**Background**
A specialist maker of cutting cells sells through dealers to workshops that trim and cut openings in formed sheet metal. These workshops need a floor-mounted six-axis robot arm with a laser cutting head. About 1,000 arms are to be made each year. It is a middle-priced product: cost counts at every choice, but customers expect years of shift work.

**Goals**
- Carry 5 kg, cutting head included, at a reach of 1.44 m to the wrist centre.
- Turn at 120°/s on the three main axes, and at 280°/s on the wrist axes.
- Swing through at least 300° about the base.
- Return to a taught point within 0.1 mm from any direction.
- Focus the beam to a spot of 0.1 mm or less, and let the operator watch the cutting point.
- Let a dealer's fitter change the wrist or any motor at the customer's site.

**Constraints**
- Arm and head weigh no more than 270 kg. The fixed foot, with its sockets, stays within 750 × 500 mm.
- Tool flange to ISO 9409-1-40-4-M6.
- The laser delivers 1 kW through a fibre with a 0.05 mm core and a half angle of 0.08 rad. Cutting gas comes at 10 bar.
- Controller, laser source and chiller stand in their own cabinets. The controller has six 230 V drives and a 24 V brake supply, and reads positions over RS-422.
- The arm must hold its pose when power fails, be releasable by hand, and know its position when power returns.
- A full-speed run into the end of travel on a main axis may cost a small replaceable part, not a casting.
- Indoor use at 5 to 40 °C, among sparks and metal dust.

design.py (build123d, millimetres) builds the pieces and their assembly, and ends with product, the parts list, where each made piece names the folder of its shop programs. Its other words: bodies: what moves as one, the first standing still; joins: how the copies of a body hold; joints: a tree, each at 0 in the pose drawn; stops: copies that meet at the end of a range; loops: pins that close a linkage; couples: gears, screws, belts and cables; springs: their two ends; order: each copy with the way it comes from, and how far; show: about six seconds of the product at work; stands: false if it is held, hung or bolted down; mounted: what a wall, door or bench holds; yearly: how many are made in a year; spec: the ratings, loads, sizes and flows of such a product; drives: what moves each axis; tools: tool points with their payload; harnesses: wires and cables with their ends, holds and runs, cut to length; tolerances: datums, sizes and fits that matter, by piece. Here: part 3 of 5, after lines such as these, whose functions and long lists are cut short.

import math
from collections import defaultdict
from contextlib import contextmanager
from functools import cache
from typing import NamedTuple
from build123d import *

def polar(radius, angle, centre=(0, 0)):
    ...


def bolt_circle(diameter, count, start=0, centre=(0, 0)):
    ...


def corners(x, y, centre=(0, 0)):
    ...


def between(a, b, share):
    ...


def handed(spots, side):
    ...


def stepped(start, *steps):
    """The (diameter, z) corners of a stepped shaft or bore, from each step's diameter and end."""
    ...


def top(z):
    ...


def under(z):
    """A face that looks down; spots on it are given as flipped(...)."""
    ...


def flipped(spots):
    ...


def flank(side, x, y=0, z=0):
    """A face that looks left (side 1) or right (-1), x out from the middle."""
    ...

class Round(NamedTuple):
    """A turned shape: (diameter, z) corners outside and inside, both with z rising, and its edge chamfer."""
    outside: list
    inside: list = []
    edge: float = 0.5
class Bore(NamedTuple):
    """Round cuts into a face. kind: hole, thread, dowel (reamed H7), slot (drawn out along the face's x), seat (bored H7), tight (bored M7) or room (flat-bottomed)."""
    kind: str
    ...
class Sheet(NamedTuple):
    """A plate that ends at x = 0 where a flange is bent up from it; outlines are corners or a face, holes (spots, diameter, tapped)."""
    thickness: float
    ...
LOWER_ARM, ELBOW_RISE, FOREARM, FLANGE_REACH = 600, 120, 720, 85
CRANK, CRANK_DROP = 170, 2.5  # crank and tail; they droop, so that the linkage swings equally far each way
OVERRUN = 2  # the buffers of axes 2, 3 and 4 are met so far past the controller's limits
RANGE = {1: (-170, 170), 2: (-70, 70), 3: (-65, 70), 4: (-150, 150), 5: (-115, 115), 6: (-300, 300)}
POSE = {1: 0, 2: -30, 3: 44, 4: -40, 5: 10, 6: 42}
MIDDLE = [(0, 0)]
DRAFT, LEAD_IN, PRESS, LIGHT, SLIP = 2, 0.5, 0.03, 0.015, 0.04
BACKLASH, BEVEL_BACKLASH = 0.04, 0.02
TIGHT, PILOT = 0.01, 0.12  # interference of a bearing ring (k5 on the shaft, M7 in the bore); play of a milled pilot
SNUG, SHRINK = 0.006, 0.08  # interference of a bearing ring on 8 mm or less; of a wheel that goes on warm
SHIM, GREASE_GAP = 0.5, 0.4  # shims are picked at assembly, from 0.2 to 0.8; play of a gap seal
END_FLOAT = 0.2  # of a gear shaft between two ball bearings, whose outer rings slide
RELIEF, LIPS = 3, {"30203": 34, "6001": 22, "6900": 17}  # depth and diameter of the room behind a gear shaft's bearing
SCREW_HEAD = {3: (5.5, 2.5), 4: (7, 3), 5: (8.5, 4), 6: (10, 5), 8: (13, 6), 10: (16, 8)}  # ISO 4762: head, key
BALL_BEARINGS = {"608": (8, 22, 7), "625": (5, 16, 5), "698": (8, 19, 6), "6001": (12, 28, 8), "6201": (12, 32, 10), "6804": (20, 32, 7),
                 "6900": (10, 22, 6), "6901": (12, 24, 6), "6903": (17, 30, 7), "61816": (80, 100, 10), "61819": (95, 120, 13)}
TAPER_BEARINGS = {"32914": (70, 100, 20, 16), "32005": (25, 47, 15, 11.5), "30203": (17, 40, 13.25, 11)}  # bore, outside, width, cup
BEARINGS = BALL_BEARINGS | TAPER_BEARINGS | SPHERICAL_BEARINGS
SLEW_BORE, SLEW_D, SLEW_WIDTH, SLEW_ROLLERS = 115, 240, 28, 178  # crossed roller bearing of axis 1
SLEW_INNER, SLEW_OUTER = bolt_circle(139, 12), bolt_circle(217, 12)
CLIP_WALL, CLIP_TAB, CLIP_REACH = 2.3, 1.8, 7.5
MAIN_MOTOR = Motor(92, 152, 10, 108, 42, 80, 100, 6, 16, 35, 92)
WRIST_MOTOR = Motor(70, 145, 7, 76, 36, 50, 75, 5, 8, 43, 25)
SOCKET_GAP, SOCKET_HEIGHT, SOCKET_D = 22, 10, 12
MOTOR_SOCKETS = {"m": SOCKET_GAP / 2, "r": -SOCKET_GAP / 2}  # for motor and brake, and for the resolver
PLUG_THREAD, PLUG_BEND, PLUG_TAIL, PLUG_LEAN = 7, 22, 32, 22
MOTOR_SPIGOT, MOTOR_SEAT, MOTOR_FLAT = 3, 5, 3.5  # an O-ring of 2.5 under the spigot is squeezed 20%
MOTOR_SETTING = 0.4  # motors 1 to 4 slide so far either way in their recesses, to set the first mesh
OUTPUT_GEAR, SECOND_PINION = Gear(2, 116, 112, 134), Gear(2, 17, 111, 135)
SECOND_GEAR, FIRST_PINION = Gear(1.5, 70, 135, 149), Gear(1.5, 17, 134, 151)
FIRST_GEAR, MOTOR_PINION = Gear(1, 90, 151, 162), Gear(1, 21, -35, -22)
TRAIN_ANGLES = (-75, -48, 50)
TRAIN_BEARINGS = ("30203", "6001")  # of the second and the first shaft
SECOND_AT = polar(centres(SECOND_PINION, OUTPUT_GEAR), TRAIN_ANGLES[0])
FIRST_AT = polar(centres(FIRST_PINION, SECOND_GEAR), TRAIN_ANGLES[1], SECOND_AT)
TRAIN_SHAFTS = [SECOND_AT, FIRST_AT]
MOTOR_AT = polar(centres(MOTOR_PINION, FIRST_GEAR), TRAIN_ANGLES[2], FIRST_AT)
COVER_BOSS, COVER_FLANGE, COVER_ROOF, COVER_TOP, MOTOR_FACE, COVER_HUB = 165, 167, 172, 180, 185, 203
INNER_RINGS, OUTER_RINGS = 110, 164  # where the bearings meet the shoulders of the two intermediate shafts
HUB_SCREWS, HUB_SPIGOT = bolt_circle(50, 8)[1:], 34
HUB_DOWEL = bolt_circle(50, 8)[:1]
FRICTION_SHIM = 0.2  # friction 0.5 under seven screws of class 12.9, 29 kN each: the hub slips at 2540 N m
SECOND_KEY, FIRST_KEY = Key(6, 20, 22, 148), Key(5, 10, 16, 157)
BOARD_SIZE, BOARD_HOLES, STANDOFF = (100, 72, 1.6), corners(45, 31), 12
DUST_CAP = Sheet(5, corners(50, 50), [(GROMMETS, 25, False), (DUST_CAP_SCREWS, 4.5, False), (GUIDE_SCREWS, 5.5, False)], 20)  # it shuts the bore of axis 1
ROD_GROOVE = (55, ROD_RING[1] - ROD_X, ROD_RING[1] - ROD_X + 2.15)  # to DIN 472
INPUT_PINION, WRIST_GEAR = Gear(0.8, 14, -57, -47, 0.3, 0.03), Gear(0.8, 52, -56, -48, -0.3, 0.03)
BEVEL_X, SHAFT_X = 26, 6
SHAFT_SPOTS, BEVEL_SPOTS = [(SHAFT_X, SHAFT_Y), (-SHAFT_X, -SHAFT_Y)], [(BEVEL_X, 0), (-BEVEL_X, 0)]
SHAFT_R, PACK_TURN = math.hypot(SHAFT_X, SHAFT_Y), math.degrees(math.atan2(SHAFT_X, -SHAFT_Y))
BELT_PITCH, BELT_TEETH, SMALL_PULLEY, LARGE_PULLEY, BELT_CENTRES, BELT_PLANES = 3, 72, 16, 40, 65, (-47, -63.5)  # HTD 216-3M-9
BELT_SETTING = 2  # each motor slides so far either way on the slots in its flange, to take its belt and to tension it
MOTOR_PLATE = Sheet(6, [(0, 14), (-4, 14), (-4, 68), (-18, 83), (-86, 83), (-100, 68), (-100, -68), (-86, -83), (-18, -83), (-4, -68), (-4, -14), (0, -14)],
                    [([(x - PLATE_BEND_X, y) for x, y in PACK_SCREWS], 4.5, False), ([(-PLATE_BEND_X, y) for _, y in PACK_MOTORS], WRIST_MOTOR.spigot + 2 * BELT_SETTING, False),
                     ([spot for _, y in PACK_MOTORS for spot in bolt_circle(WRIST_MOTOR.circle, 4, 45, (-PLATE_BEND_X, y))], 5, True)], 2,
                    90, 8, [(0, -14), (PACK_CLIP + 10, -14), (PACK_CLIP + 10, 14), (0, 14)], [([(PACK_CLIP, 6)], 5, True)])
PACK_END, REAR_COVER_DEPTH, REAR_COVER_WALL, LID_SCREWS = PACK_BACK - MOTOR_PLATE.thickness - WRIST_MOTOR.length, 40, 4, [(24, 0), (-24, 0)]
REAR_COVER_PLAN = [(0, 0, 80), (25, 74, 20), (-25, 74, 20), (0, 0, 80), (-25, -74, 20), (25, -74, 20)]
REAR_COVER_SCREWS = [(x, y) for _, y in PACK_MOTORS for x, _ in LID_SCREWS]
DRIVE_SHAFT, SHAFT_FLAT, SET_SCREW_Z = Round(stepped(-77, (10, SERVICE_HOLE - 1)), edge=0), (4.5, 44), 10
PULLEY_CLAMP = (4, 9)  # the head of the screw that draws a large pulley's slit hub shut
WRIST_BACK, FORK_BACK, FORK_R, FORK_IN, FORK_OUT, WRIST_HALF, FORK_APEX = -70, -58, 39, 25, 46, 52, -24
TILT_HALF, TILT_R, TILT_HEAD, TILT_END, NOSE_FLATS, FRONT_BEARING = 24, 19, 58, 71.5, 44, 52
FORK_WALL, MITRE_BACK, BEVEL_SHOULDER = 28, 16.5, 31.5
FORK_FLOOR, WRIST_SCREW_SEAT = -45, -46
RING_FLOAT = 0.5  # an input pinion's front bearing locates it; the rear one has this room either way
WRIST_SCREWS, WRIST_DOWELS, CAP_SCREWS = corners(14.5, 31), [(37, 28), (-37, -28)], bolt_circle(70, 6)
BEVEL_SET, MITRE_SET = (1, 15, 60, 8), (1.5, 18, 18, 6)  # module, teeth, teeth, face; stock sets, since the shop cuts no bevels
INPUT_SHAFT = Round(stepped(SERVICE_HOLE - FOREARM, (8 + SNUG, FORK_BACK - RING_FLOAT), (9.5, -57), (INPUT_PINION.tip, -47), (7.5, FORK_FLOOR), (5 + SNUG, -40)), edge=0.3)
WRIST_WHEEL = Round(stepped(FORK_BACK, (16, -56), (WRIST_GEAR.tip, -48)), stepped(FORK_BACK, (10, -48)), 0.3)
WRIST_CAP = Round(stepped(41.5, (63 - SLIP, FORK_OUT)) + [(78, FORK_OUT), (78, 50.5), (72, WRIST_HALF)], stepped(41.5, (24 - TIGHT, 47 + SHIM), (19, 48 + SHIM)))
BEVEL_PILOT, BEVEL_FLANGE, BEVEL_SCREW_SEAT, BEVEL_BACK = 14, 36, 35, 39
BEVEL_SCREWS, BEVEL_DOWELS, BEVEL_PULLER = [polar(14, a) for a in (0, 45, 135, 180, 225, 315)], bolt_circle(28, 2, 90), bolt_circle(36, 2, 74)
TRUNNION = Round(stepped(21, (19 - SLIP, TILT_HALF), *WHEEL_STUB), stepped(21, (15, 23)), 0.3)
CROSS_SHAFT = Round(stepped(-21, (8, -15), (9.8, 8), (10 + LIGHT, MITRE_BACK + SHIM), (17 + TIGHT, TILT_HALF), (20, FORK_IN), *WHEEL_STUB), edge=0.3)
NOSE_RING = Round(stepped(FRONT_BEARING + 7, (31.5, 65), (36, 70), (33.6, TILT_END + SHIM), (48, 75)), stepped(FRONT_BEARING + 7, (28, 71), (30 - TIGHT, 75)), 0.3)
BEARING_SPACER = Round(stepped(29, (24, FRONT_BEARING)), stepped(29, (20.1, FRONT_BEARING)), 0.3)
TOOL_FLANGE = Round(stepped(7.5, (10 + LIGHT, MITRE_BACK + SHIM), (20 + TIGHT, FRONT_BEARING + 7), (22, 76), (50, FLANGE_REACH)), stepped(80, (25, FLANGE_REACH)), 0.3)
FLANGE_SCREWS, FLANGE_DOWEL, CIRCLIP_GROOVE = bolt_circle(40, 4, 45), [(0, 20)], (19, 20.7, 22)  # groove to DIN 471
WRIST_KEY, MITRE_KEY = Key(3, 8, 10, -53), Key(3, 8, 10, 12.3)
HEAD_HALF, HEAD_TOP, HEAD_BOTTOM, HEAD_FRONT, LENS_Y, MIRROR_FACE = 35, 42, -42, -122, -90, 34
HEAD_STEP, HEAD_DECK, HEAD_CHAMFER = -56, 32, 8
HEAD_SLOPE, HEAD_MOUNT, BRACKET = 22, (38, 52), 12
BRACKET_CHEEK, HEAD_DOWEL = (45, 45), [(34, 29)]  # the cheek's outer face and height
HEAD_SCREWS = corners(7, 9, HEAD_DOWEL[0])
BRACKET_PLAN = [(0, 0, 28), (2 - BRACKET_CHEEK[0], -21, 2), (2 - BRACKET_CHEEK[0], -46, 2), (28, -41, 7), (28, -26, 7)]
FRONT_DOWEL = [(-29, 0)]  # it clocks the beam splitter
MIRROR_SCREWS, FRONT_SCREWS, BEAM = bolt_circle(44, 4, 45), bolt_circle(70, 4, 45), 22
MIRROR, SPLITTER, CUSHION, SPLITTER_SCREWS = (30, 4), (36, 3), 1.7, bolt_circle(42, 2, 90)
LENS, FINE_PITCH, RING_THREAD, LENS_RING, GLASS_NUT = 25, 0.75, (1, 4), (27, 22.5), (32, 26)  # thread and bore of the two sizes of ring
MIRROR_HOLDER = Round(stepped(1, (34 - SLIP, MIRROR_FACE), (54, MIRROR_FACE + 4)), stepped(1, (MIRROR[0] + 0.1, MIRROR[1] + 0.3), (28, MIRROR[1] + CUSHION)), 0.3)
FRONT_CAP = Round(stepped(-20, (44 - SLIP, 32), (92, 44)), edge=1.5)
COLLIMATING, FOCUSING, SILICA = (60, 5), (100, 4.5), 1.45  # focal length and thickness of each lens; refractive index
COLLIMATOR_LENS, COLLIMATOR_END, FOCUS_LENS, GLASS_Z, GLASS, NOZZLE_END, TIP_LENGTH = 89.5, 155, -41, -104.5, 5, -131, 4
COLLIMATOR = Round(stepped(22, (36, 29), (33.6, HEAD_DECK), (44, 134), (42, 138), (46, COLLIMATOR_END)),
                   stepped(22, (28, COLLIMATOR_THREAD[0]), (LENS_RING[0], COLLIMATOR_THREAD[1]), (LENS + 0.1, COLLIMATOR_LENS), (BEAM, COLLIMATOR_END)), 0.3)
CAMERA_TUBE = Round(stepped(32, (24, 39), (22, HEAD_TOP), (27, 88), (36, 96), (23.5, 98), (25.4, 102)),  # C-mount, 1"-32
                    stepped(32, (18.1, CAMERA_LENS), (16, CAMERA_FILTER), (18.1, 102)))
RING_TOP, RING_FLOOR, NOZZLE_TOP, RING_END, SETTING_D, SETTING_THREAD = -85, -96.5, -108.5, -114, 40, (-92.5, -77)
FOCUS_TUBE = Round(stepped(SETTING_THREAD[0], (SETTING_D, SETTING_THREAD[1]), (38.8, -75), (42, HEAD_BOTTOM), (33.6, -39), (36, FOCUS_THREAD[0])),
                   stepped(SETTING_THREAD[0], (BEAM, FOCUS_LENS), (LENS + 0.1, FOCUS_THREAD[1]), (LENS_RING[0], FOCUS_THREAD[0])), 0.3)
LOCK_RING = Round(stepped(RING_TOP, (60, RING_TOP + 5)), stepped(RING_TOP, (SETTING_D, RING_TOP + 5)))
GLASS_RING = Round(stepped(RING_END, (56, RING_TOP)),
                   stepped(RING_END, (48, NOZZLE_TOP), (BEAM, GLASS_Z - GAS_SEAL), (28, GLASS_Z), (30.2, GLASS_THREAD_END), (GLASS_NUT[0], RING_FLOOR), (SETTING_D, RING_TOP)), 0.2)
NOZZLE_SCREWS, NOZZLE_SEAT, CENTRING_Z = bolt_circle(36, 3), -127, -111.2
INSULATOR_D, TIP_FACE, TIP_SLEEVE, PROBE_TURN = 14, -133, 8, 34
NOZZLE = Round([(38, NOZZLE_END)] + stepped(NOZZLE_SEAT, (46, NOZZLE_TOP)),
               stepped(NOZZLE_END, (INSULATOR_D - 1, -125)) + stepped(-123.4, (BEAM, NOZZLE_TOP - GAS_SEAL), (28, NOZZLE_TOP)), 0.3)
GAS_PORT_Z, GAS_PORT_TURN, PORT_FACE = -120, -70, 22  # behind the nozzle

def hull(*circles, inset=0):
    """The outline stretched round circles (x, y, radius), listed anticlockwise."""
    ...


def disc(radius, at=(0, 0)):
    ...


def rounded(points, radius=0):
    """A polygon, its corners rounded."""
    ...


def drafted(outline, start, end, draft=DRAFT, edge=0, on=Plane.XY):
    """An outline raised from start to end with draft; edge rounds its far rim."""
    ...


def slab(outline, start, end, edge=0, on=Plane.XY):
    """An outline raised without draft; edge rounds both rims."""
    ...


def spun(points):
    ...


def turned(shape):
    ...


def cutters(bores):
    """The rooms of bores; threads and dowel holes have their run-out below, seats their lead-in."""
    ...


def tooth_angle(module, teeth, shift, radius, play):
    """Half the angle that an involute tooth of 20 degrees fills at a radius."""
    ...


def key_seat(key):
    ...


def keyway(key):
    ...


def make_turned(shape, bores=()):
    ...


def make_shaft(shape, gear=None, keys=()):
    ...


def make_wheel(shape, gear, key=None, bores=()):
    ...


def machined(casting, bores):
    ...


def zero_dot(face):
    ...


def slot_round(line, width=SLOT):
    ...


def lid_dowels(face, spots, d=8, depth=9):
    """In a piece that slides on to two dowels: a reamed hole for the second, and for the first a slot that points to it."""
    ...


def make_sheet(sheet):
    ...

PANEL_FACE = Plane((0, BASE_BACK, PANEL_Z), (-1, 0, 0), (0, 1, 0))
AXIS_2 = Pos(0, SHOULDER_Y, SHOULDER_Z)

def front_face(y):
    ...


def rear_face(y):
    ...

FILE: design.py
def make_motor_plate():
    return make_sheet(MOTOR_PLATE)


REAR_COVER_SLOTS = [Edge.make_line((x, y - BELT_SETTING), (x, y + BELT_SETTING)) for x, y in REAR_COVER_SCREWS]


@cache
def rear_cover_casting():
    rim, back = PACK_END + REAR_COVER_DEPTH, PACK_END - REAR_COVER_WALL
    with BuildPart() as cover:
        add(drafted(hull(*REAR_COVER_PLAN), rim, back, 1.5, 6))
        add(drafted(hull(*REAR_COVER_PLAN, inset=REAR_COVER_WALL), rim, PACK_END, 1.5, 2), mode=Mode.SUBTRACT)
        add(drafted(rounded(corners(25, 19, (-81, 0)), 5), back, rim, 1.5), mode=Mode.SUBTRACT)  # way of the harness
    return cover.part


def make_rear_cover():
    with BuildPart() as cover:
        add(rear_cover_casting())
        add([slab(slot_round(line), PACK_END - REAR_COVER_WALL, PACK_END) for line in REAR_COVER_SLOTS], mode=Mode.SUBTRACT)
    return cover.part


def make_drive_shaft():
    start = DRIVE_SHAFT.outside[0][1]
    with BuildPart() as shaft:
        add(turned(DRIVE_SHAFT))
        add(slab(rounded(corners(3, 6, (SHAFT_FLAT[0] + 3, 0))), start, start + SHAFT_FLAT[1]), mode=Mode.SUBTRACT)
    return shaft.part


WRIST_PLATE_PLAN = corners(WRIST_HALF, FORK_R)
WRIST_PLATE_BORES = [
    Bore("hole", top(FORK_BACK), SHAFT_SPOTS + BEVEL_SPOTS, 15, 13),
    Bore("seat", top(FORK_BACK), SHAFT_SPOTS, 19, 6 + 2 * RING_FLOAT, 15), Bore("seat", top(FORK_BACK), BEVEL_SPOTS, 22, 7 + SHIM, 15),
    Bore("hole", top(FORK_BACK), WRIST_SCREWS, 5.5, 13), *lid_dowels(top(FORK_BACK), WRIST_DOWELS, 5, 13)]


def make_wrist_plate():
    with BuildPart() as plate:
        add(slab(rounded(WRIST_PLATE_PLAN, 12), WRIST_BACK, FORK_BACK))
        add(cutters(WRIST_PLATE_BORES), mode=Mode.SUBTRACT)
    return plate.part


FORK_BORES = [
    Bore("room", under(FORK_BACK), flipped(BEVEL_SPOTS), 45, 13), Bore("room", under(FORK_BACK), flipped(SHAFT_SPOTS), 17, 13),
    Bore("tight", under(FORK_FLOOR), flipped(SHAFT_SPOTS), 16, 5), Bore("room", under(FORK_FLOOR), flipped(SHAFT_SPOTS), 12, 6),
    Bore("tight", under(FORK_FLOOR), flipped(BEVEL_SPOTS), 32, 11), Bore("room", under(FORK_FLOOR), flipped(BEVEL_SPOTS), 24, 12), Bore("room", under(FORK_FLOOR), flipped(BEVEL_SPOTS), 19.5, 23.5),
    Bore("hole", under(FORK_BACK), flipped(WRIST_SCREWS), 5.5, 13), Bore("dowel", under(FORK_BACK), flipped(WRIST_DOWELS), 5, 7),
    Bore("room", top(-30), WRIST_SCREWS, 9.5, -30 - WRIST_SCREW_SEAT),
    *[Bore("room", flank(side, FORK_OUT), MIDDLE, BEVEL_FLANGE + GREASE_GAP, FORK_OUT - FORK_IN + 1) for side in (1, -1)],
    *[Bore("seat", flank(side, FORK_OUT), MIDDLE, 63, FORK_OUT - FORK_WALL) for side in (1, -1)],
    *[Bore("thread", flank(side, FORK_OUT), CAP_SCREWS, 3, 8) for side in (1, -1)],
    zero_dot(top(FORK_R).shift_origin((-FORK_WALL, 0, FORK_R)))]


@cache
def fork_casting():
    side = flank(1, 0)
    slope = FORK_APEX - 50 * math.tan(math.radians(RANGE[5][1] - 90))
    with BuildPart() as fork:
        add(slab(rounded(WRIST_PLATE_PLAN, 12), FORK_BACK, -42))
        chamfer(fork.faces().sort_by(Axis.Z)[-1].edges(), 5)
        add(slab(rounded(corners(FORK_OUT - 1, FORK_R), 5), -50, 0))
        add(slab(disc(FORK_R), -FORK_OUT, FORK_OUT, on=side))
        add(slab(rounded([(0, FORK_APEX), (50, slope), (50, 50), (-50, 50), (-50, slope)]), -FORK_IN, FORK_IN, on=side), mode=Mode.SUBTRACT)
        add([slab(disc(12.5, spot), FORK_FLOOR, -TILT_R - 0.8) for spot in BEVEL_SPOTS])  # they shut the bevel pinions in
    return fork.part


def make_wrist_fork():
    return machined(fork_casting(), FORK_BORES)


WRIST_CAP_BORES = [Bore("room", top(WRIST_HALF), CAP_SCREWS, 6, 3), Bore("hole", top(WRIST_HALF - 3), CAP_SCREWS, 3.4, 4)]
TRUNNION_BORES = [Bore("hole", top(BEVEL_SHOULDER), BEVEL_SCREWS, 4.5, 9), Bore("dowel", top(BEVEL_SHOULDER), BEVEL_DOWELS, 4, 9)]
CROSS_SHAFT_BORES = [Bore("thread", top(BEVEL_SHOULDER), BEVEL_SCREWS, 4, 9), Bore("dowel", top(BEVEL_SHOULDER), BEVEL_DOWELS, 4, 8)]
TOOL_FLANGE_BORES = [Bore("thread", top(FLANGE_REACH), FLANGE_SCREWS, 6, 12), Bore("dowel", top(FLANGE_REACH), FLANGE_DOWEL, 6, 6.5)]
TILT_BORES = [
    Bore("seat", top(TILT_END), MIDDLE, 32, TILT_END - 22), Bore("room", top(TILT_END), MIDDLE, 29.75, TILT_END - 6),
    Bore("thread", top(TILT_END), MIDDLE, 36, 9, pitch=1.5),
    Bore("seat", flank(-1, TILT_HALF), MIDDLE, 30, TILT_HALF - 6), Bore("tight", flank(1, TILT_HALF), MIDDLE, 19, 9), Bore("room", flank(1, TILT_HALF), MIDDLE, 16, TILT_HALF + 7),
    Bore("thread", flank(1, TILT_HALF), BEVEL_SCREWS, 4, 6.5), Bore("dowel", flank(1, TILT_HALF), BEVEL_DOWELS, 4, 6)]
TILT_DOTS = [zero_dot(flank(-1, TILT_R - 0.5, 0, FORK_R + 3)), zero_dot(flank(-1, 24, 0, TILT_END - 3))]
FLANGE_DOT = zero_dot(flank(-1, 25, 0, 79))


def make_wrist_cap():
    return make_turned(WRIST_CAP, WRIST_CAP_BORES)


@cache
def tilt_casting():
    with BuildPart() as housing:
        add(slab(disc(TILT_R), -TILT_HALF, TILT_HALF, on=flank(1, 0)))
        add(spun([(0, 0), (TILT_R - 0.5, 0), (TILT_R - 0.5, TILT_HEAD - 3), (24, TILT_HEAD), (24, TILT_END), (0, TILT_END)]))
    return housing.part


def make_tilt_housing():
    return machined(tilt_casting(), TILT_BORES + TILT_DOTS)


def make_input_pinion():
    return make_shaft(INPUT_SHAFT, INPUT_PINION)


def make_wrist_wheel():
    return make_wheel(WRIST_WHEEL, WRIST_GEAR, WRIST_KEY)


def make_trunnion():
    return make_turned(TRUNNION, TRUNNION_BORES)


def make_cross_shaft():
    return machined(make_shaft(CROSS_SHAFT, keys=[MITRE_KEY]), CROSS_SHAFT_BORES)


WHEEL_SHIM = Sheet(SHIM, disc(BEVEL_FLANGE / 2), [(MIDDLE, BEVEL_PILOT + 0.6, False), (BEVEL_SCREWS + BEVEL_DOWELS, 4.5, False)])


def make_wheel_shim():
    return make_sheet(WHEEL_SHIM)


def make_nose_ring():
    with BuildPart() as nut:
        add(turned(NOSE_RING))
        add(slab(rounded(corners(NOSE_FLATS / 2, 30)), TILT_HEAD, FLANGE_REACH), mode=Mode.INTERSECT)
    return nut.part


def make_bearing_spacer():
    return make_turned(BEARING_SPACER)


def make_tool_flange():
    groove, start, end = CIRCLIP_GROOVE
    with BuildPart() as flange:
        add(make_shaft(TOOL_FLANGE, keys=[MITRE_KEY]))
        add(spun([(groove / 2, start), (11, start), (11, end), (groove / 2, end)]), mode=Mode.SUBTRACT)
        add(cutters(TOOL_FLANGE_BORES + [FLANGE_DOT]), mode=Mode.SUBTRACT)
    return flange.part


# ================================================================ laser head
HEAD_BACK = Plane(Pos(0, *HEAD_MOUNT) * Rot(90 + HEAD_SLOPE, 0, 0) * Rot(0, 180, 0))
MIRROR_AXIS = Plane(Rot(-135, 0, 0))
CAP_AXIS = Plane((0, LENS_Y, 0), (1, 0, 0), (0, -1, 0))
CAP_SLOPE = Plane(Rot(135, 0, 0))
HEAD_BRACKET_BORES = [
    Bore("room", top(BRACKET), FLANGE_SCREWS, 11, 7), Bore("hole", top(BRACKET - 7), FLANGE_SCREWS, 6.6, 6), Bore("dowel", top(BRACKET), FLANGE_DOWEL, 6, 13),
    Bore("hole", flank(-1, BRACKET_CHEEK[0]), HEAD_SCREWS, 5.5, 11), Bore("dowel", flank(-1, BRACKET_CHEEK[0]), HEAD_DOWEL, 6, 11)]
HEAD_SEAT = Pos(0, *HEAD_MOUNT) * Rot(90 + HEAD_SLOPE, 0, 0) * Pos(0, 0, -BRACKET)
HEAD_SIDE = Plane(HEAD_SEAT * flank(-1, HEAD_HALF).location)
HEAD_BORES = [
    Bore("room", top(HEAD_DECK), MIDDLE, BEAM, HEAD_DECK), Bore("thread", top(HEAD_DECK), MIDDLE, 36, 12, pitch=1.5),
    Bore("room", top(HEAD_TOP), [(0, LENS_Y)], BEAM, HEAD_TOP - HEAD_BOTTOM), Bore("thread", top(HEAD_TOP), [(0, LENS_Y)], 24, 12, pitch=1),
    Bore("thread", under(HEAD_BOTTOM), [(0, -LENS_Y)], 36, 12, pitch=1.5),
    Bore("room", front_face(HEAD_FRONT), MIDDLE, BEAM, -HEAD_FRONT), Bore("seat", front_face(HEAD_FRONT), MIDDLE, 44, 58), Bore("thread", front_face(HEAD_FRONT), FRONT_SCREWS, 4, 11),
    Bore("seat", MIRROR_AXIS.offset(MIRROR_FACE), MIDDLE, 34, MIRROR_FACE), Bore("room", MIRROR_AXIS.offset(MIRROR_FACE), MIDDLE, 25, MIRROR_FACE + 3),
    Bore("thread", MIRROR_AXIS.offset(MIRROR_FACE), MIRROR_SCREWS, 4, 10),
    Bore("dowel", front_face(HEAD_FRONT), FRONT_DOWEL, 4, 5), Bore("thread", HEAD_SIDE, HEAD_SCREWS, 5, 11.5), Bore("dowel", HEAD_SIDE, HEAD_DOWEL, 6, 8)]
FRONT_CAP_BORES = [Bore("room", top(44), FRONT_SCREWS, 8, 5), Bore("hole", top(39), FRONT_SCREWS, 4.5, 8), Bore("dowel", top(44), FRONT_DOWEL, 4, 13), Bore("hole", rear_face(22), MIDDLE, 16, 34)]
SPLITTER_BORES = [Bore("room", CAP_SLOPE, MIDDLE, SPLITTER[0] + 0.2, SPLITTER[1] + CUSHION), Bore("thread", CAP_SLOPE, SPLITTER_SCREWS, 3, 6.2)]
LOCK_RING_BORES = [Bore("hole", flank(side, 30, 0, RING_TOP + 2.5), MIDDLE, 2.5, 4) for side in (1, -1)]  # for a pin spanner

TIP_THREAD = [Bore("thread", under(NOZZLE_END), MIDDLE, INSULATOR_D, 9, pitch=1)]
NOZZLE_PORTS = [Plane(Rot(0, 0, turn) * flank(-1, PORT_FACE, 0, GAS_PORT_Z).location) for turn in (0, PROBE_TURN)]
PORT_BORES = [bore for port in NOZZLE_PORTS for bore in (Bore("room", port.offset(2), MIDDLE, 9, 2), Bore("thread", port, MIDDLE, 5, 6), Bore("hole", port, MIDDLE, 3, 13))]
NOZZLE_BORES = [Bore("room", under(NOZZLE_END), NOZZLE_SCREWS, 11.5, NOZZLE_SEAT - NOZZLE_END), Bore("hole", under(NOZZLE_SEAT), NOZZLE_SCREWS, 5, 20)]
CENTRING = [Rot(0, 0, 45 + 90 * k) for k in range(4)]
GLASS_RING_BORES = [Bore("thread", under(NOZZLE_TOP), NOZZLE_SCREWS, 3, 6.5), *(Bore("thread", Plane(turn * flank(1, 28, 0, CENTRING_Z).location), MIDDLE, 3, 6) for turn in CENTRING)]


def make_head_bracket():
    with BuildPart() as bracket:
        add(slab(hull(*BRACKET_PLAN), 0, BRACKET_CHEEK[1]))
        add(slab(rounded(corners(50, 60, (50 - HEAD_HALF, 0))), BRACKET, BRACKET_CHEEK[1]), mode=Mode.SUBTRACT)
        add(slab(disc((25 - SLIP) / 2), -3, 0))
        add(cutters(HEAD_BRACKET_BORES), mode=Mode.SUBTRACT)
    return bracket.part


@cache
def head_blank():
    with BuildPart() as body:
        add(slab(rounded([(-HEAD_HALF, HEAD_FRONT), (HEAD_HALF, HEAD_FRONT), (HEAD_HALF, 80), (-HEAD_HALF, 80)]), HEAD_BOTTOM, HEAD_TOP))
        chamfer(body.edges().filter_by(Axis.Y), HEAD_CHAMFER)
        add(slab(rounded(corners(40, 70, (0, HEAD_STEP + 70))), HEAD_DECK, HEAD_TOP), mode=Mode.SUBTRACT)
        split(bisect_by=HEAD_BACK, keep=Keep.BOTTOM)
        split(bisect_by=MIRROR_AXIS.offset(MIRROR_FACE), keep=Keep.BOTTOM)
    return body.part


def make_head_body():
    return machined(head_blank(), HEAD_BORES)


def make_front_cap():
    with BuildPart() as cap:
        add(turned(FRONT_CAP))
        add(slab(disc(25), -30, 28) & slab(rounded(corners(60, 60)), 0, 50, on=CAP_SLOPE), mode=Mode.SUBTRACT)  # seat of the beam splitter
        add(slab(rounded(corners(40, 10, (0, HEAD_TOP + 10))), 30, 50), mode=Mode.SUBTRACT)
        add(cutters(FRONT_CAP_BORES + SPLITTER_BORES), mode=Mode.SUBTRACT)
    return cap.part


MIRROR_HOLDER_BORES = [Bore("hole", top(MIRROR_FACE + 4), MIRROR_SCREWS, 4.5, 5)]
COLLIMATOR_BORES = [Bore("thread", top(COLLIMATOR_END), MIDDLE, 24, 12, pitch=1)]


def make_mirror_holder():
    return make_turned(MIRROR_HOLDER, MIRROR_HOLDER_BORES)


def make_collimator_tube():
    return make_turned(COLLIMATOR, COLLIMATOR_BORES)


def make_camera_tube():
    return make_turned(CAMERA_TUBE)


def make_focus_tube():
    return make_turned(FOCUS_TUBE)


def make_lock_ring():
    return make_turned(LOCK_RING, LOCK_RING_BORES)


def make_glass_ring():
    return make_turned(GLASS_RING, GLASS_RING_BORES)


def make_nozzle():
    return make_turned(NOZZLE, NOZZLE_BORES + PORT_BORES + TIP_THREAD)


# ================================================================ bought parts
def ring(outside, inside, start, end):
    return spun([(inside / 2, start), (outside / 2, start), (outside / 2, end), (inside / 2, end)])


def hexagon(across):
    return rounded(bolt_circle(across / math.cos(math.radians(30)), 6))


def make_screw(size, length):
    head, key = SCREW_HEAD[size]
    with BuildPart() as screw:
        add(spun([(0, -length), (0.4 * size, -length), (size / 2, 0.1 * size - length), (size / 2, 0), (head / 2, 0), (head / 2, 0.9 * size), (0.45 * head, size), (0, size)]))
        add(slab(hexagon(key), 0.45 * size, size), mode=Mode.SUBTRACT)
    return screw.part


def make_set_screw(size, length):
    with BuildPart() as screw:
        add(turned(Round(stepped(-length, (size, 0)))))
        add(slab(hexagon(size / 2), -size / 2, 0), mode=Mode.SUBTRACT)
    return screw.part


def make_flat_ring(bore, outside, thickness):
    """A shim or a copper sealing ring, with the play that its standard gives."""
    return ring(outside - 0.1, bore + 0.2, 0, thickness)


def make_friction_shim():
    holes = [Bore("hole", top(FRICTION_SHIM), HUB_SCREWS, 9, 1), Bore("hole", top(FRICTION_SHIM), HUB_DOWEL, 10.5, 1)]
    return machined(make_flat_ring(HUB_SPIGOT, 64, FRICTION_SHIM), holes)


def make_grommet():
    return make_turned(Round(stepped(-3, (27.5, 0), (25, DUST_CAP.thickness), (31, DUST_CAP.thickness + 3)), stepped(-3, (19, DUST_CAP.thickness + 3)), 1))


def make_o_ring(bore, cord):
    with BuildPart() as seal:
        Torus((bore + cord) / 2, cord / 2)
    return seal.part


def make_dowel(diameter, length):
    return make_turned(Round(stepped(0, (diameter, length)), edge=diameter / 10))


def make_key(key):
    with BuildPart() as part:
        with BuildSketch():
            SlotOverall(key.length, key.width, rotation=90)
        extrude(amount=key.width)
    return part.part


def make_ball_ring(number, outer):
    """Balls or barrel rollers, and seals, are drawn as one with the outer ring."""
    bore, outside, width = BEARINGS[number]
    section = (outside - bore) / 2
    gap = bore / 2 + 0.32 * section + 0.03 * outer
    land, r = outside / 2 - 0.28 * section, outside / 2
    with BuildPart() as race:
        add(spun([(gap, 0.3), (land, 0.3), (land, 0), (r, 0), (r, width), (land, width), (land, width - 0.3), (gap, width - 0.3)]) if outer else ring(2 * gap, bore, 0, width))
        with Locations((0, 0, width / 2)):
            Torus((bore + outside) / 4, 0.3 * section - 0.02 * outer, mode=Mode.ADD if outer else Mode.SUBTRACT)
    return race.part


def make_taper_ring(number, outer):
    """The cup's back lies on z = 0; rollers and cage are drawn as one with the cone."""
    bore, outside, width, cup = TAPER_BEARINGS[number]
    r, section = bore / 2, (outside - bore) / 2
    small, large = r + 0.6 * section, r + 0.86 * section
    if outer:
        return spun([(small + 0.04, 0), (outside / 2, 0), (outside / 2, cup), (large + 0.04, cup)])
    return spun([(r, 0), (r + 0.25 * section, 0), between((small, 0), (large, cup), 0.1), (large, cup), (r + 0.45 * section, width - 2), (r + 0.45 * section, width), (r, width)])


def make_slew_ring(outer):
    r, middle, roller = SLEW_ROLLERS / 2 + 0.05 * outer, SLEW_WIDTH / 2, 8
    edge = (SLEW_D if outer else SLEW_BORE) / 2
    bores = [Bore("room", under(0), SLEW_OUTER, 14, 8.6), Bore("hole", under(0), SLEW_OUTER, 9, SLEW_WIDTH)] if outer else [Bore("hole", under(0), SLEW_INNER, 8, SLEW_WIDTH)]
    return machined(spun([(edge, 0), (edge, SLEW_WIDTH), (r, SLEW_WIDTH), (r, middle + roller), (r + roller, middle), (r, middle - roller), (r, 0)]), bores)


def make_shaft_seal(shaft, outside, width):
    r, room = shaft / 2, (outside - shaft) / 2
    case = [(0.93, 0), (1, 0.1), (1, 0.9), (0.93, 1), (0.76, 1), (0.72, 0.28)]
    lip = [(0.3, 0.28), (0.3, 0.76), (0.36, 0.85), (0.23, 0.95), (0, 0.72), (0.2, 0.28), (0.22, 0)]
    return spun([(r + a * room, b * width) for a, b in case] + [(r + a * width, b * width) for a, b in lip])


def make_sealing_cap(outside, width):
    """A steel cup in a skin of rubber; it stands on its rim."""
    return make_turned(Round(stepped(0, (outside, width)), stepped(0, (outside - 3, width - 1.5))))


def make_oil_plug():
    with BuildPart() as plug:
        add(turned(Round(stepped(-12, (12, 0), (17, 3)))))
        add(slab(hexagon(6), -4, 3), mode=Mode.SUBTRACT)
    return plug.part


def motor_rooms(motor):
    """Diameter, start and end of stator, brake and resolver."""
    cap = motor.length - motor.cap_length
    return {"stator": (0.82 * motor.frame, 18, cap - 26), "brake": (0.72 * motor.frame, cap - 22, cap), "resolver": (37, cap + 12, cap + 28)}


def make_motor_case(motor):
    half, cap = motor.frame / 2, motor.length - motor.cap_length
    screws = bolt_circle(motor.circle, 4, 45)

    def openings(width):
        if motor == WRIST_MOTOR:
            return [hull((x, y - BELT_SETTING, width / 2), (x, y + BELT_SETTING, width / 2)) for x, y in screws]
        return [disc(width / 2, spot) for spot in screws]

    with BuildPart() as case:
        with BuildSketch():
            RectangleRounded(motor.frame, motor.frame, motor.frame / 8)
            add(openings(motor.screw + 2 * MOTOR_SETTING), mode=Mode.SUBTRACT)
        extrude(amount=motor.flange)
        add(slab(disc((motor.spigot - SLIP) / 2), -MOTOR_SPIGOT, 0))
        with BuildSketch(top(motor.flange)) as body:
            Rectangle(motor.frame, motor.frame)
            chamfer(body.vertices(), 0.24 * motor.frame)
            add(openings(2 * motor.screw + 1), mode=Mode.SUBTRACT)
        extrude(amount=cap - motor.flange)
        for start, end, edge in ((cap, motor.length - 8, 2), (motor.length - 9, motor.length, 3)):  # connection box and its lid
            add(slab(rounded(corners(motor.cap / 2, motor.cap / 2), motor.cap / 7), start, end, edge))
        add([slab(disc(SOCKET_D / 2, (y, motor.sockets)), half - 1, half + SOCKET_HEIGHT, on=flank(1, 0)) for y in MOTOR_SOCKETS.values()])
        add(cutters([Bore("hole", top(motor.length), screws, 1.8 * motor.screw, motor.cap_length)]), mode=Mode.SUBTRACT)
        add([slab(disc(d / 2), start, end) for d, start, end in motor_rooms(motor).values()], mode=Mode.SUBTRACT)
        if motor == WRIST_MOTOR:
            add(cutters([Bore("thread", top(motor.length), LID_SCREWS, 4, 8)]), mode=Mode.SUBTRACT)
        add(slab(disc(motor.shaft / 2 + 0.03), -MOTOR_SPIGOT, cap + 30), mode=Mode.SUBTRACT)
    return case.part


def make_motor_inside(motor, part):
    diameter, start, end = motor_rooms(motor)[part]
    return ring(diameter, motor.frame / 2 + 1 if part == "stator" else motor.shaft + 1, start, end)


def make_motor_rotor(motor, pinion=None):
    _, start, end = motor_rooms(motor)["stator"]
    nose = [(pinion.tip, pinion.end)] if pinion else []
    with BuildPart() as rotor:
        add(make_shaft(Round(stepped(-motor.reach, *nose, (motor.shaft, start + 1), (motor.frame / 2, end - 1), (motor.shaft, motor_rooms(motor)["resolver"][2]))), pinion))
        if not pinion:
            add(slab(rounded(corners(2, 4, (MOTOR_FLAT + 2, 0))), -motor.reach, -6), mode=Mode.SUBTRACT)
    return rotor.part


def make_bevel(module, teeth, mate, face, shift, front, back):
    """A straight bevel gear with its apex at the origin; front and back are the (radius, z) corners before and behind its teeth."""
    cone = math.atan2(teeth, mate)
    reach, virtual = module * math.hypot(teeth, mate) / 2, teeth / math.cos(cone)
    pitch, toe = module * virtual / 2, 1 - face / reach

    def heel(radius, angle=0):
        out, across = polar(radius, angle)
        return Vector(module * teeth / 2 + (out - pitch) * math.cos(cone), across, module * mate / 2 - (out - pitch) * math.sin(cone))

    side = [(r, tooth_angle(module, virtual, shift, r, BEVEL_BACKLASH / 2)) for r in (pitch + module * (shift + k) for k in (-1.5, -0.25, 1))]
    left, right = ([heel(r, way * a) for r, a in side] for way in (1, -1))
    ends = [Wire([Edge.make_three_point_arc(*(p * f for p in left)), Edge.make_line(left[2] * f, right[2] * f),
                  Edge.make_three_point_arc(*(p * f for p in right[::-1])), Edge.make_line(right[0] * f, left[0] * f)]) for f in (toe + 0.003, 0.997)]
    tooth, root = Solid.make_loft(ends, ruled=True), heel(pitch + module * (shift - 1.2))
    with BuildPart() as gear:
        add(spun([*front, (root.X * toe, root.Z * toe), (root.X, root.Z), *back]))
        with PolarLocations(0, teeth):
            add(tooth)
    return gear.part


def make_bevel_pinion():
    module, teeth, mate, face = BEVEL_SET
    shaft = [(d / 2, z) for d, z in stepped(32, (16, 34), (12 + TIGHT, 44), (11.8, 48), (10 + PRESS, 58), (8 + SNUG, 65))]
    with BuildPart() as pinion:
        add(make_bevel(module, teeth, mate, face, 0.35, [(0, 22)], [(6.5, 32), *shaft, (0, 65)]))
        add(key_seat(WRIST_KEY._replace(middle=-WRIST_KEY.middle)), mode=Mode.SUBTRACT)
    return pinion.part


def make_bevel_wheel():
    module, mate, teeth, face = BEVEL_SET
    bore, height = BEVEL_PILOT / 2, BEVEL_BACK - BEVEL_X
    back = top(height)
    bores = [Bore("room", back, BEVEL_SCREWS, 7.5, BEVEL_BACK - BEVEL_SCREW_SEAT), Bore("hole", back, BEVEL_SCREWS, 4.5, height),
             Bore("hole", back, BEVEL_DOWELS, 4, height), Bore("hole", back, BEVEL_PULLER, 3, height)]
    return machined(make_bevel(module, teeth, mate, face, -0.35, [(bore, 6), (20, 6)], [(29.5, height), (bore, height)]), bores)


def make_mitre_gear():
    with BuildPart() as gear:
        add(make_bevel(*MITRE_SET, 0, [(5, 8), (7.6, 8)], [(10.5, MITRE_BACK), (5, MITRE_BACK)]))
        add(keyway(MITRE_KEY), mode=Mode.SUBTRACT)
    return gear.part


def pitch_radius(teeth):
    return teeth * BELT_PITCH / (2 * math.pi)


BELT_LEAN = math.asin((pitch_radius(LARGE_PULLEY) - pitch_radius(SMALL_PULLEY)) / BELT_CENTRES)
BELT_RUN = BELT_CENTRES * math.cos(BELT_LEAN)


def make_pulley(teeth, bore, hub, screw):
    """The belt's middle lies on z = 0."""
    r = pitch_radius(teeth) - 0.38
    with BuildPart() as pulley:
        with BuildSketch():
            Circle(r)
            with PolarLocations(r, teeth):
                SlotOverall(2.6, 2.1, mode=Mode.SUBTRACT)
        extrude(amount=5.15, both=True)
        add(slab(disc(hub / 2), 5.15, 13.85))
        if teeth == LARGE_PULLEY:
            add([slab(disc(r + 2), way * 5.15, way * 6.35) for way in (1, -1)])
            clamp = flank(1, *PULLEY_CLAMP, SET_SCREW_Z)
            add([slab(rounded(corners(0.5, 8, (0, 8))), 6.35, 14), slab(rounded(corners(7.5, 12, (-7, 4))), 6.35, 6.85)], mode=Mode.SUBTRACT)
            add([slab(disc(2), -16, -4, on=clamp), slab(disc(2.15), -4, 0, on=clamp), slab(disc(3.6), 0, 12, on=clamp)], mode=Mode.SUBTRACT)
        else:
            add(drafted(disc(r - 1.3), -5.15, -7, 35))  # the nose that finds the belt
        add([slab(disc(bore / 2), -7, 14), slab(disc(screw / 2, (0, SET_SCREW_Z)), 0, hub / 2, on=flank(1, 0))], mode=Mode.SUBTRACT)
    return pulley.part


def make_belt():
    large, small = pitch_radius(LARGE_PULLEY), pitch_radius(SMALL_PULLEY)
    leave = 90 - math.degrees(BELT_LEAN)
    wrap = math.radians(2 * leave) * small

    def spot(s, out):
        if s < BELT_RUN:
            return between(polar(large + out, leave), polar(small + out, leave, (BELT_CENTRES, 0)), s / BELT_RUN)
        if s < BELT_RUN + wrap:
            return polar(small + out, leave - math.degrees((s - BELT_RUN) / small), (BELT_CENTRES, 0))
        if s < 2 * BELT_RUN + wrap:
            return between(polar(small + out, -leave, (BELT_CENTRES, 0)), polar(large + out, -leave), (s - BELT_RUN - wrap) / BELT_RUN)
        return polar(large + out, -leave - math.degrees((s - 2 * BELT_RUN - wrap) / large))

    teeth = [spot((k + 0.5) * BELT_PITCH + along, -deep) for k in range(BELT_TEETH) for along, deep in ((-1, 0.36), (-0.5, 1.4), (0.5, 1.4), (1, 0.36))]
    with BuildPart() as belt:
        extrude(Face(hull((0, 0, large + 0.8), (BELT_CENTRES, 0, small + 0.8)).outer_wire(), [Wire.make_polygon(teeth)]), amount=4.5, both=True)
    return belt.part


def make_coupling():
    # its two clamp screws, across the slit, aren't drawn
    with BuildPart() as coupling:
        add(turned(Round(stepped(-14, (18, 14)), stepped(-14, (10, -0.5), (8, 14)))))
        add(slab(rounded(corners(5, 0.5, (-7, 0))), -14, 14), mode=Mode.SUBTRACT)
    return coupling.part


def make_circlip():
    groove, _, end = CIRCLIP_GROOVE
    with BuildPart() as circlip:
        with BuildSketch(top(end)):
            with Locations((0.7, 0)):
                Circle(groove / 2 + 1.9)
            Circle(groove / 2, mode=Mode.SUBTRACT)
            Polygon((0, 0), polar(15, 170), polar(15, 190), align=None, mode=Mode.SUBTRACT)
            with Locations(*(polar(11.5, angle) for angle in (165, 195))):
                Circle(1.9)
                Circle(1, mode=Mode.SUBTRACT)
        extrude(amount=-1.2)
    return circlip.part


def make_bore_circlip():
    groove, start, _ = ROD_GROOVE
    lugs = [polar(23, angle) for angle in (-25, 25)]
    with BuildPart() as circlip:
        with BuildSketch(top(start)):
            Circle(groove / 2)
            with Locations((0.9, 0)):
                Circle(groove / 2 - 3.8, mode=Mode.SUBTRACT)
            Polygon((0, 0), polar(35, -20), polar(35, 20), align=None, mode=Mode.SUBTRACT)
            with Locations(*lugs):
                Circle(2.9)
                Circle(1.25, mode=Mode.SUBTRACT)
        extrude(amount=2)
    return circlip.part


def make_stud_buffer(diameter, height, stud, length):
    with BuildPart() as buffer:
        add(turned(Round(stepped(-length, (stud, 0), (diameter, height)), edge=0)))
        fillet(buffer.edges().sort_by(Axis.Z)[-1], diameter / 20)
    return buffer.part


def clip_eye(d):
    return (-d / 2 - CLIP_REACH, 0, d / 2 + CLIP_WALL)


def make_p_clip(d):
    x, _, z = clip_eye(d)
    with BuildPart() as clip:
        add(slab(disc(z, (x, z)), -7, 7, on=Plane.XZ))
        add(slab(rounded([(x, -6), (6, -6), (6, 6), (x, 6)], 3), 0, CLIP_TAB))
        add([slab(disc(d / 2, (x, z)), -7, 7, on=Plane.XZ), slab(disc(2.65), 0, CLIP_TAB)], mode=Mode.SUBTRACT)
    return clip.part


def make_standoff():
    return machined(slab(hexagon(5.5), 0, STANDOFF), [Bore("hole", top(STANDOFF), MIDDLE, 3, STANDOFF)])


def make_power_socket():
    with BuildPart() as socket:
        add([slab(rounded(corners(46.5, 21.5), 5), 0, 4), slab(rounded(corners(36.5, 21), 4), 4, 29), slab(rounded(corners(29.5, 17), 2), -16, 0)])
        add([slab(disc(4, (x, 16)), -27, 27, on=Plane.XZ) for x in (-22, 22)])
        add(slab(rounded(corners(32, 17), 2), 14, 29), mode=Mode.SUBTRACT)
        add(cutters([Bore("hole", top(4), corners(41.5, 16), 4.5, 4)]), mode=Mode.SUBTRACT)
    return socket.part


def make_panel_fitting(nose, behind):
    """A socket with an M16 body."""
    return make_turned(Round(stepped(-behind, (16, 0), (20, 3), (12, nose))))


def make_angle_plug():
    with BuildPart() as plug:
        add(turned(Round(stepped(-PLUG_THREAD, (16, 6), (13, PLUG_BEND)), stepped(-PLUG_THREAD, (SOCKET_D, 0)))))
        add(flank(1, 0, 0, PLUG_BEND) * turned(Round(stepped(-8, (15, 18)) + [(10, PLUG_TAIL)], edge=1)))
    return plug.part


def make_panel_nut():
    return machined(slab(hexagon(19), 0, 3), [Bore("hole", top(3), MIDDLE, 16, 3)])


def make_cutting_tip():
    """An M6 copper tip with an orifice of 1.5, which passes 230 litres a minute at 10 bar."""
    with BuildPart() as tip:
        add(spun([(0.75, -TIP_LENGTH), (2, -TIP_LENGTH), (5.5, -2.5), (5.5, 0), (3, 0), (3, 6), (1.9, 6), (0.75, 1 - TIP_LENGTH)]))
        add(slab(hexagon(10), -TIP_LENGTH, 6), mode=Mode.INTERSECT)
    return tip.part


def lens_height(focus, thickness, radius):
    """How thick a plano-convex lens is at a radius."""
    curve = (SILICA - 1) * focus
    return thickness - curve + math.sqrt(curve ** 2 - radius ** 2)


def make_lens(focus, thickness, radius=LENS / 2):
    rim = lens_height(focus, thickness, radius)
    with BuildPart() as lens:
        with BuildSketch(Plane.XZ):
            with BuildLine():
                Polyline((0, thickness), (0, 0), (radius, 0), (radius, rim))
                TangentArc((0, thickness), (radius, rim), tangent=(1, 0))
            make_face()
        revolve(axis=Axis.Z)
    return lens.part


def make_threaded_ring(outside, bore):
    with BuildPart() as nut:
        add([ring(outside - 1.5, bore, 0, RING_THREAD[0]), ring(outside, bore, *RING_THREAD)])
        add(slab(rounded(corners(outside, 0.8)), RING_THREAD[1] - 0.8, RING_THREAD[1]), mode=Mode.SUBTRACT)
    return nut.part


PROBE_LENGTH = 12


def make_probe():
    """Its sprung pin bears on the sleeve of the tip's seat."""
    return make_turned(Round(stepped(TIP_SLEEVE / 2 - PORT_FACE, (1.5, -4), (5, 0), (8, 4), (6.35, PROBE_LENGTH)), edge=0.3))


FIBRE_TOP, WATER_PORTS, WATER_TOP, CAMERA_Z, CAMERA_TOP, CAMERA_PLUGS = 228, [(-9, -19), (9, -19)], 192, 96, 158, [(-8, -6), (8, -6)]


def make_fibre_plug():
    with BuildPart() as plug:
        add(spun([(0, 146), (12, 146), (12, 156), (17, 156), (17, 182), (11, 190), (9, 216), (5, FIBRE_TOP), (0, FIBRE_TOP)]))
        add(slab(rounded(corners(15, 9, (0, -16)), 4), 166, 178))
        add([slab(disc(5, port), 178, WATER_TOP) for port in WATER_PORTS])
    return plug.part


def make_camera():
    with BuildPart() as camera:
        add([slab(disc(16), CAMERA_Z, CAMERA_Z + 10), slab(rounded(corners(24, 27), 3), CAMERA_Z + 10, CAMERA_TOP, 1)])
        add([slab(disc(6, spot), CAMERA_TOP, CAMERA_TOP + 15) for spot in CAMERA_PLUGS])
        add(slab(disc(12.7), CAMERA_Z, CAMERA_Z + 9), mode=Mode.SUBTRACT)
    return camera.part


# ================================================================ where everything goes, in the order of assembly
WORLD = Location()
ARM = AXIS_2 * Rot(POSE[2], 0, 0)
LINK_ANGLE = POSE[3] - CRANK_DROP
CRANK_PLACE = AXIS_2 * Rot(POSE[2] + LINK_ANGLE, 0, 0) * flank(1, 0).location
ROD = CRANK_PLACE * Pos(CRANK, 0) * Rot(0, 0, -LINK_ANGLE)
ELBOW = ARM * Pos(0, 0, LOWER_ARM) * Rot(POSE[3] + 90, 0, 0) * Pos(0, ELBOW_RISE)
TUBE = ELBOW * Rot(0, 0, POSE[4])
PACK = TUBE * Rot(0, 0, PACK_TURN)
WRIST = TUBE * Pos(0, 0, FOREARM)
TILT = WRIST * Rot(POSE[5], 0, 0)
FLANGE = TILT * Rot(0, 0, POSE[6])
TOOL = FLANGE * Pos(0, 0, FLANGE_REACH)
HEAD = TOOL * HEAD_SEAT.inverse()
PANEL = PANEL_FACE.location
OVER, UP, DOWN = Rot(180, 0, 0), (0, 0, 1), (0, 0, -1)

places, bodies, joins, joints, couples, loops, springs, holds, motors = defaultdict(list), defaultdict(list), [], [], [], [], [], {}, {}
benches, stops, plugs = [[]], [], {}


def point(frame, *xyz):
    return [round(v, 3) for v in (frame * Pos(*xyz or (0, 0, 0))).position]


def direction(frame, xyz=UP):
    return [round(v, 6) for v in (frame * Pos(*xyz)).position - frame.position]


def lift(z, spot=(0, 0), turn=0):
    return Pos(*spot, z) * Rot(0, 0, turn)


def fit(piece, body, place, way=UP, travel=40, on=None, by="press", **step):
    """Adds a copy. way, in the copy's own axes, is where it comes from; None puts it in with the copy before."""
    places[piece].append(place)
    name = f"{piece}-{len(places[piece])}"
    bodies[body].append(name)
    if way is None:
        benches[-1][-1]["put"].append(name)
    else:
        benches[-1].append({"put": [name], **(step or {"from": direction(place, way), "travel": travel})})
    if on:
        joins.append([name, on, by])
    return name


@contextmanager
def bench(name, frame=WORLD, way=UP, travel=100, **step):
    """What is fitted inside is built aside, and then put in as one."""
    benches.append([])
    yield
    steps = benches.pop()
    benches[-1] += [{"group": name, "steps": steps}, {"put": ["@" + name], **(step or {"from": direction(frame, way), "travel": travel})}]


def screws(size, length, body, face, spots=MIDDLE, sunk=2, **step):
    # screws go in with thread locker, and the joint faces of the oil rooms with flange sealant; neither is drawn
    return [fit(f"Screw M{size}x{length}", body, face * Pos(*spot), None if k else UP, length + sunk, **step) for k, spot in enumerate(spots)]


def dowels(size, length, body, face, spots, on, way=UP):
    for k, spot in enumerate(spots):
        fit(f"Dowel {size}x{length}", body, face * Pos(*spot), None if k else way, length + 2, on)


def sealed_screws(size, length, seal, body, face, spots):
    """Screws whose holes lead out of an oil room: each has a copper ring (bore, outside, thickness) under its head."""
    for k, spot in enumerate(spots):
        fit("Gasket {}x{}x{}".format(*seal), body, face * Pos(*spot), None if k else UP)
    screws(size, length, body, face * lift(seal[2]), spots)


def caps(size, body, face, spots, on):
    for k, spot in enumerate(spots):
        fit("Cap {}x{}".format(*size), body, face * Pos(*spot), None if k else UP, on=on)


def oil_plug(body, face):
    fit("Gasket 12x16x1.5", body, face, travel=20)
    fit("Oil plug", body, face * lift(1.5), travel=20)


def set_screw(size, length, body, hub, flat, z):
    fit(f"Set screw M{size}x{length}", body, hub * flank(1, flat + length, 0, z).location, travel=12)


def bearing(number, place, housing, shaft, way=UP, travel=30):
    """housing and shaft: the body of each ring, and the copy that it is pressed into or on to."""
    outer = fit(f"Bearing {number} outer", housing[0], place, way, travel, housing[1])
    return outer, fit(f"Bearing {number} inner", shaft[0], place, None, on=shaft[1])


def shim(bore, outside, body, place, way=UP, travel=40):
    fit(f"Shim {bore}x{outside}x{SHIM}", body, place, way, travel)


def stop(joint, end, *between):
    stops.append({"joint": f"axis {joint}", "at": RANGE[joint][end] + (2 * end - 1) * OVERRUN - POSE[joint], "between": list(between)})


def coming(piece):
    return f"{piece}-{len(places[piece]) + 1}"


def key(size, body, shaft):
    fit(f"Key {size.width}x{size.length}", body, shaft * flank(1, size.floor, 0, size.middle).location, travel=20)


def clip(name, d, body, place, **hold):
    holds[name] = {"by": fit(f"P-clip {d}", body, place, travel=12), "at": point(place, *clip_eye(d)), "along": direction(place, (0, 1, 0)), **hold}
    screws(5, 8, body, place * lift(CLIP_TAB))


def hinge(name, on, moves, frame, axis=UP, **more):
    joints.append({"name": name, "type": "hinge", "on": on, "moves": moves, "at": point(frame), "axis": direction(frame, axis), **more})


def robot_axis(number, on, moves, frame, axis=UP):
    hinge(f"axis {number}", on, moves, frame, axis, range=[end - POSE[number] for end in RANGE[number]])


def geared(follows, drive, ratio, follower, driver):
    couples.append({"follows": follows, "drive": drive, "ratio": ratio, "between": [follower, driver]})

def meshed(teeth, turn, toward, mate, back=None):
    """How a mate stands so that its gap takes the tooth of a gear that stands at turn; they touch at toward and back."""
    return ((toward + 180 if back is None else back) + 180 / mate + (toward - turn) * teeth / mate) % (360 / mate)


def motor(number, kind, size, body, place, rotor_place):
    case = fit(f"{kind} motor case", body, place, travel=size.reach + 15)
    for part in motor_rooms(size):
        fit(f"{kind} motor {part}", body, place, None)
    rotor = fit(f"{kind} motor rotor", f"rotor {number}", rotor_place, None)
    hinge(f"motor {number}", body, f"rotor {number}", place)
    motors[number] = (case, rotor, place, size)
    return rotor


def motor_screws(number, body, length):
    _, _, place, size = motors[number]
    screws(size.screw, length, body, place * lift(size.flange), bolt_circle(size.circle, 4, 45), size.length)


STAGES = [("Second", SECOND_AT, SECOND_KEY, OUTPUT_GEAR, SECOND_PINION), ("First", FIRST_AT, FIRST_KEY, SECOND_GEAR, FIRST_PINION)]


def train_shims(frame, side):
    """They lie in the lid, and set the taper bearings' preload and the ball bearings' end float."""
    for size, spot in zip(TRAIN_BEARINGS, handed(TRAIN_SHAFTS, side)):
        outside, width = BEARINGS[size][1:3]
        shim(LIPS[size], outside, "shoulder", frame * lift(OUTER_RINGS + width + END_FLOAT / 2 * (size in BALL_BEARINGS), spot), DOWN, 30)


def train_seat(stage, frame, side, way):
    """Where the bearing of an intermediate shaft lies, on the inner (way -1) or the outer side; its outer ring slides into the casting."""
    width, spot = BEARINGS[TRAIN_BEARINGS[stage]][2], handed(TRAIN_SHAFTS, side)[stage]
    return frame * (lift(OUTER_RINGS + width, spot) * OVER if way > 0 else lift(INNER_RINGS - width, spot))


def train_cup(frame, side, way):
    fit(f"Bearing {TRAIN_BEARINGS[0]} outer", "shoulder", train_seat(0, frame, side, way), (0, 0, -way))


def train_shaft(stage, number, frame, side, wheel, turn):
    """The second (stage 0) or the first shaft of a main axis; wheel and bearings are pressed on to it on the bench. Gives its wheel, and how that stands."""
    (name, spot, shaft_key, gear, pinion), size = STAGES[stage], TRAIN_BEARINGS[stage]
    angle = TRAIN_ANGLES[stage] if side > 0 else 180 - TRAIN_ANGLES[stage]
    drive = f"second shaft {number}" if stage else "crank" if number == 3 else f"axis {number}"
    sense = 1 if stage or number == 3 else -1  # how the wheel turns in its case when its joint turns forward
    body, turn = f"{name.lower()} shaft {number}", meshed(gear.teeth, turn, angle, pinion.teeth)
    place = frame * lift(0, handed([spot], side)[0], turn)
    # The inner bearing lies under the wheel that the pinion meshes with, so the shaft comes into mesh from the side.
    path = [(0, 0, BEARINGS[size][2] + 1), polar(5, angle), (0, 0, 80)] if stage else [polar(80, angle)]
    with bench(body + " set", path=[direction(frame, leg) for leg in path]):
        shaft = fit(f"{name} shaft", body, place)
        key(shaft_key, body, place)
        geared(body, drive, -sense * gear.teeth / pinion.teeth, shaft, wheel)
        wheel = fit(f"{name} wheel", body, place, travel=50, on=shaft)
        for way in (1, -1):
            if size in TAPER_BEARINGS:
                fit(f"Bearing {size} inner", body, train_seat(stage, frame, side, way), DOWN, 30, shaft)
            else:
                bearing(size, train_seat(stage, frame, side, way), ("shoulder", None), (body, shaft), DOWN)
    hinge(body, "shoulder", body, place * lift(SECOND_GEAR.start))
    return wheel, turn


def finish_train(number, frame, side, wheel, turn):
    """The first shaft, and then the outer cup, which its wheel couldn't pass. Gives the first wheel, and how the motor's pinion stands to it."""
    wheel, turn = train_shaft(1, number, frame, side, wheel, turn)
    train_cup(frame, side, 1)
    return wheel, meshed(FIRST_GEAR.teeth, turn, TRAIN_ANGLES[2] if side > 0 else 180 - TRAIN_ANGLES[2], MOTOR_PINION.teeth)


def main_motor(number, frame, side, socket_turn, wheel, turn):
    place = frame * lift(MOTOR_FACE, handed([MOTOR_AT], side)[0])
    fit("O-ring 75x2.5", "shoulder", place * lift(-(MOTOR_SPIGOT + MOTOR_SEAT) / 2))
    rotor = motor(number, "Main", MAIN_MOTOR, "shoulder", place * Rot(0, 0, socket_turn), place * Rot(0, 0, turn))
    geared(f"motor {number}", f"first shaft {number}", -FIRST_GEAR.teeth / MOTOR_PINION.teeth, rotor, wheel)
    motor_screws(number, "shoulder", 20)
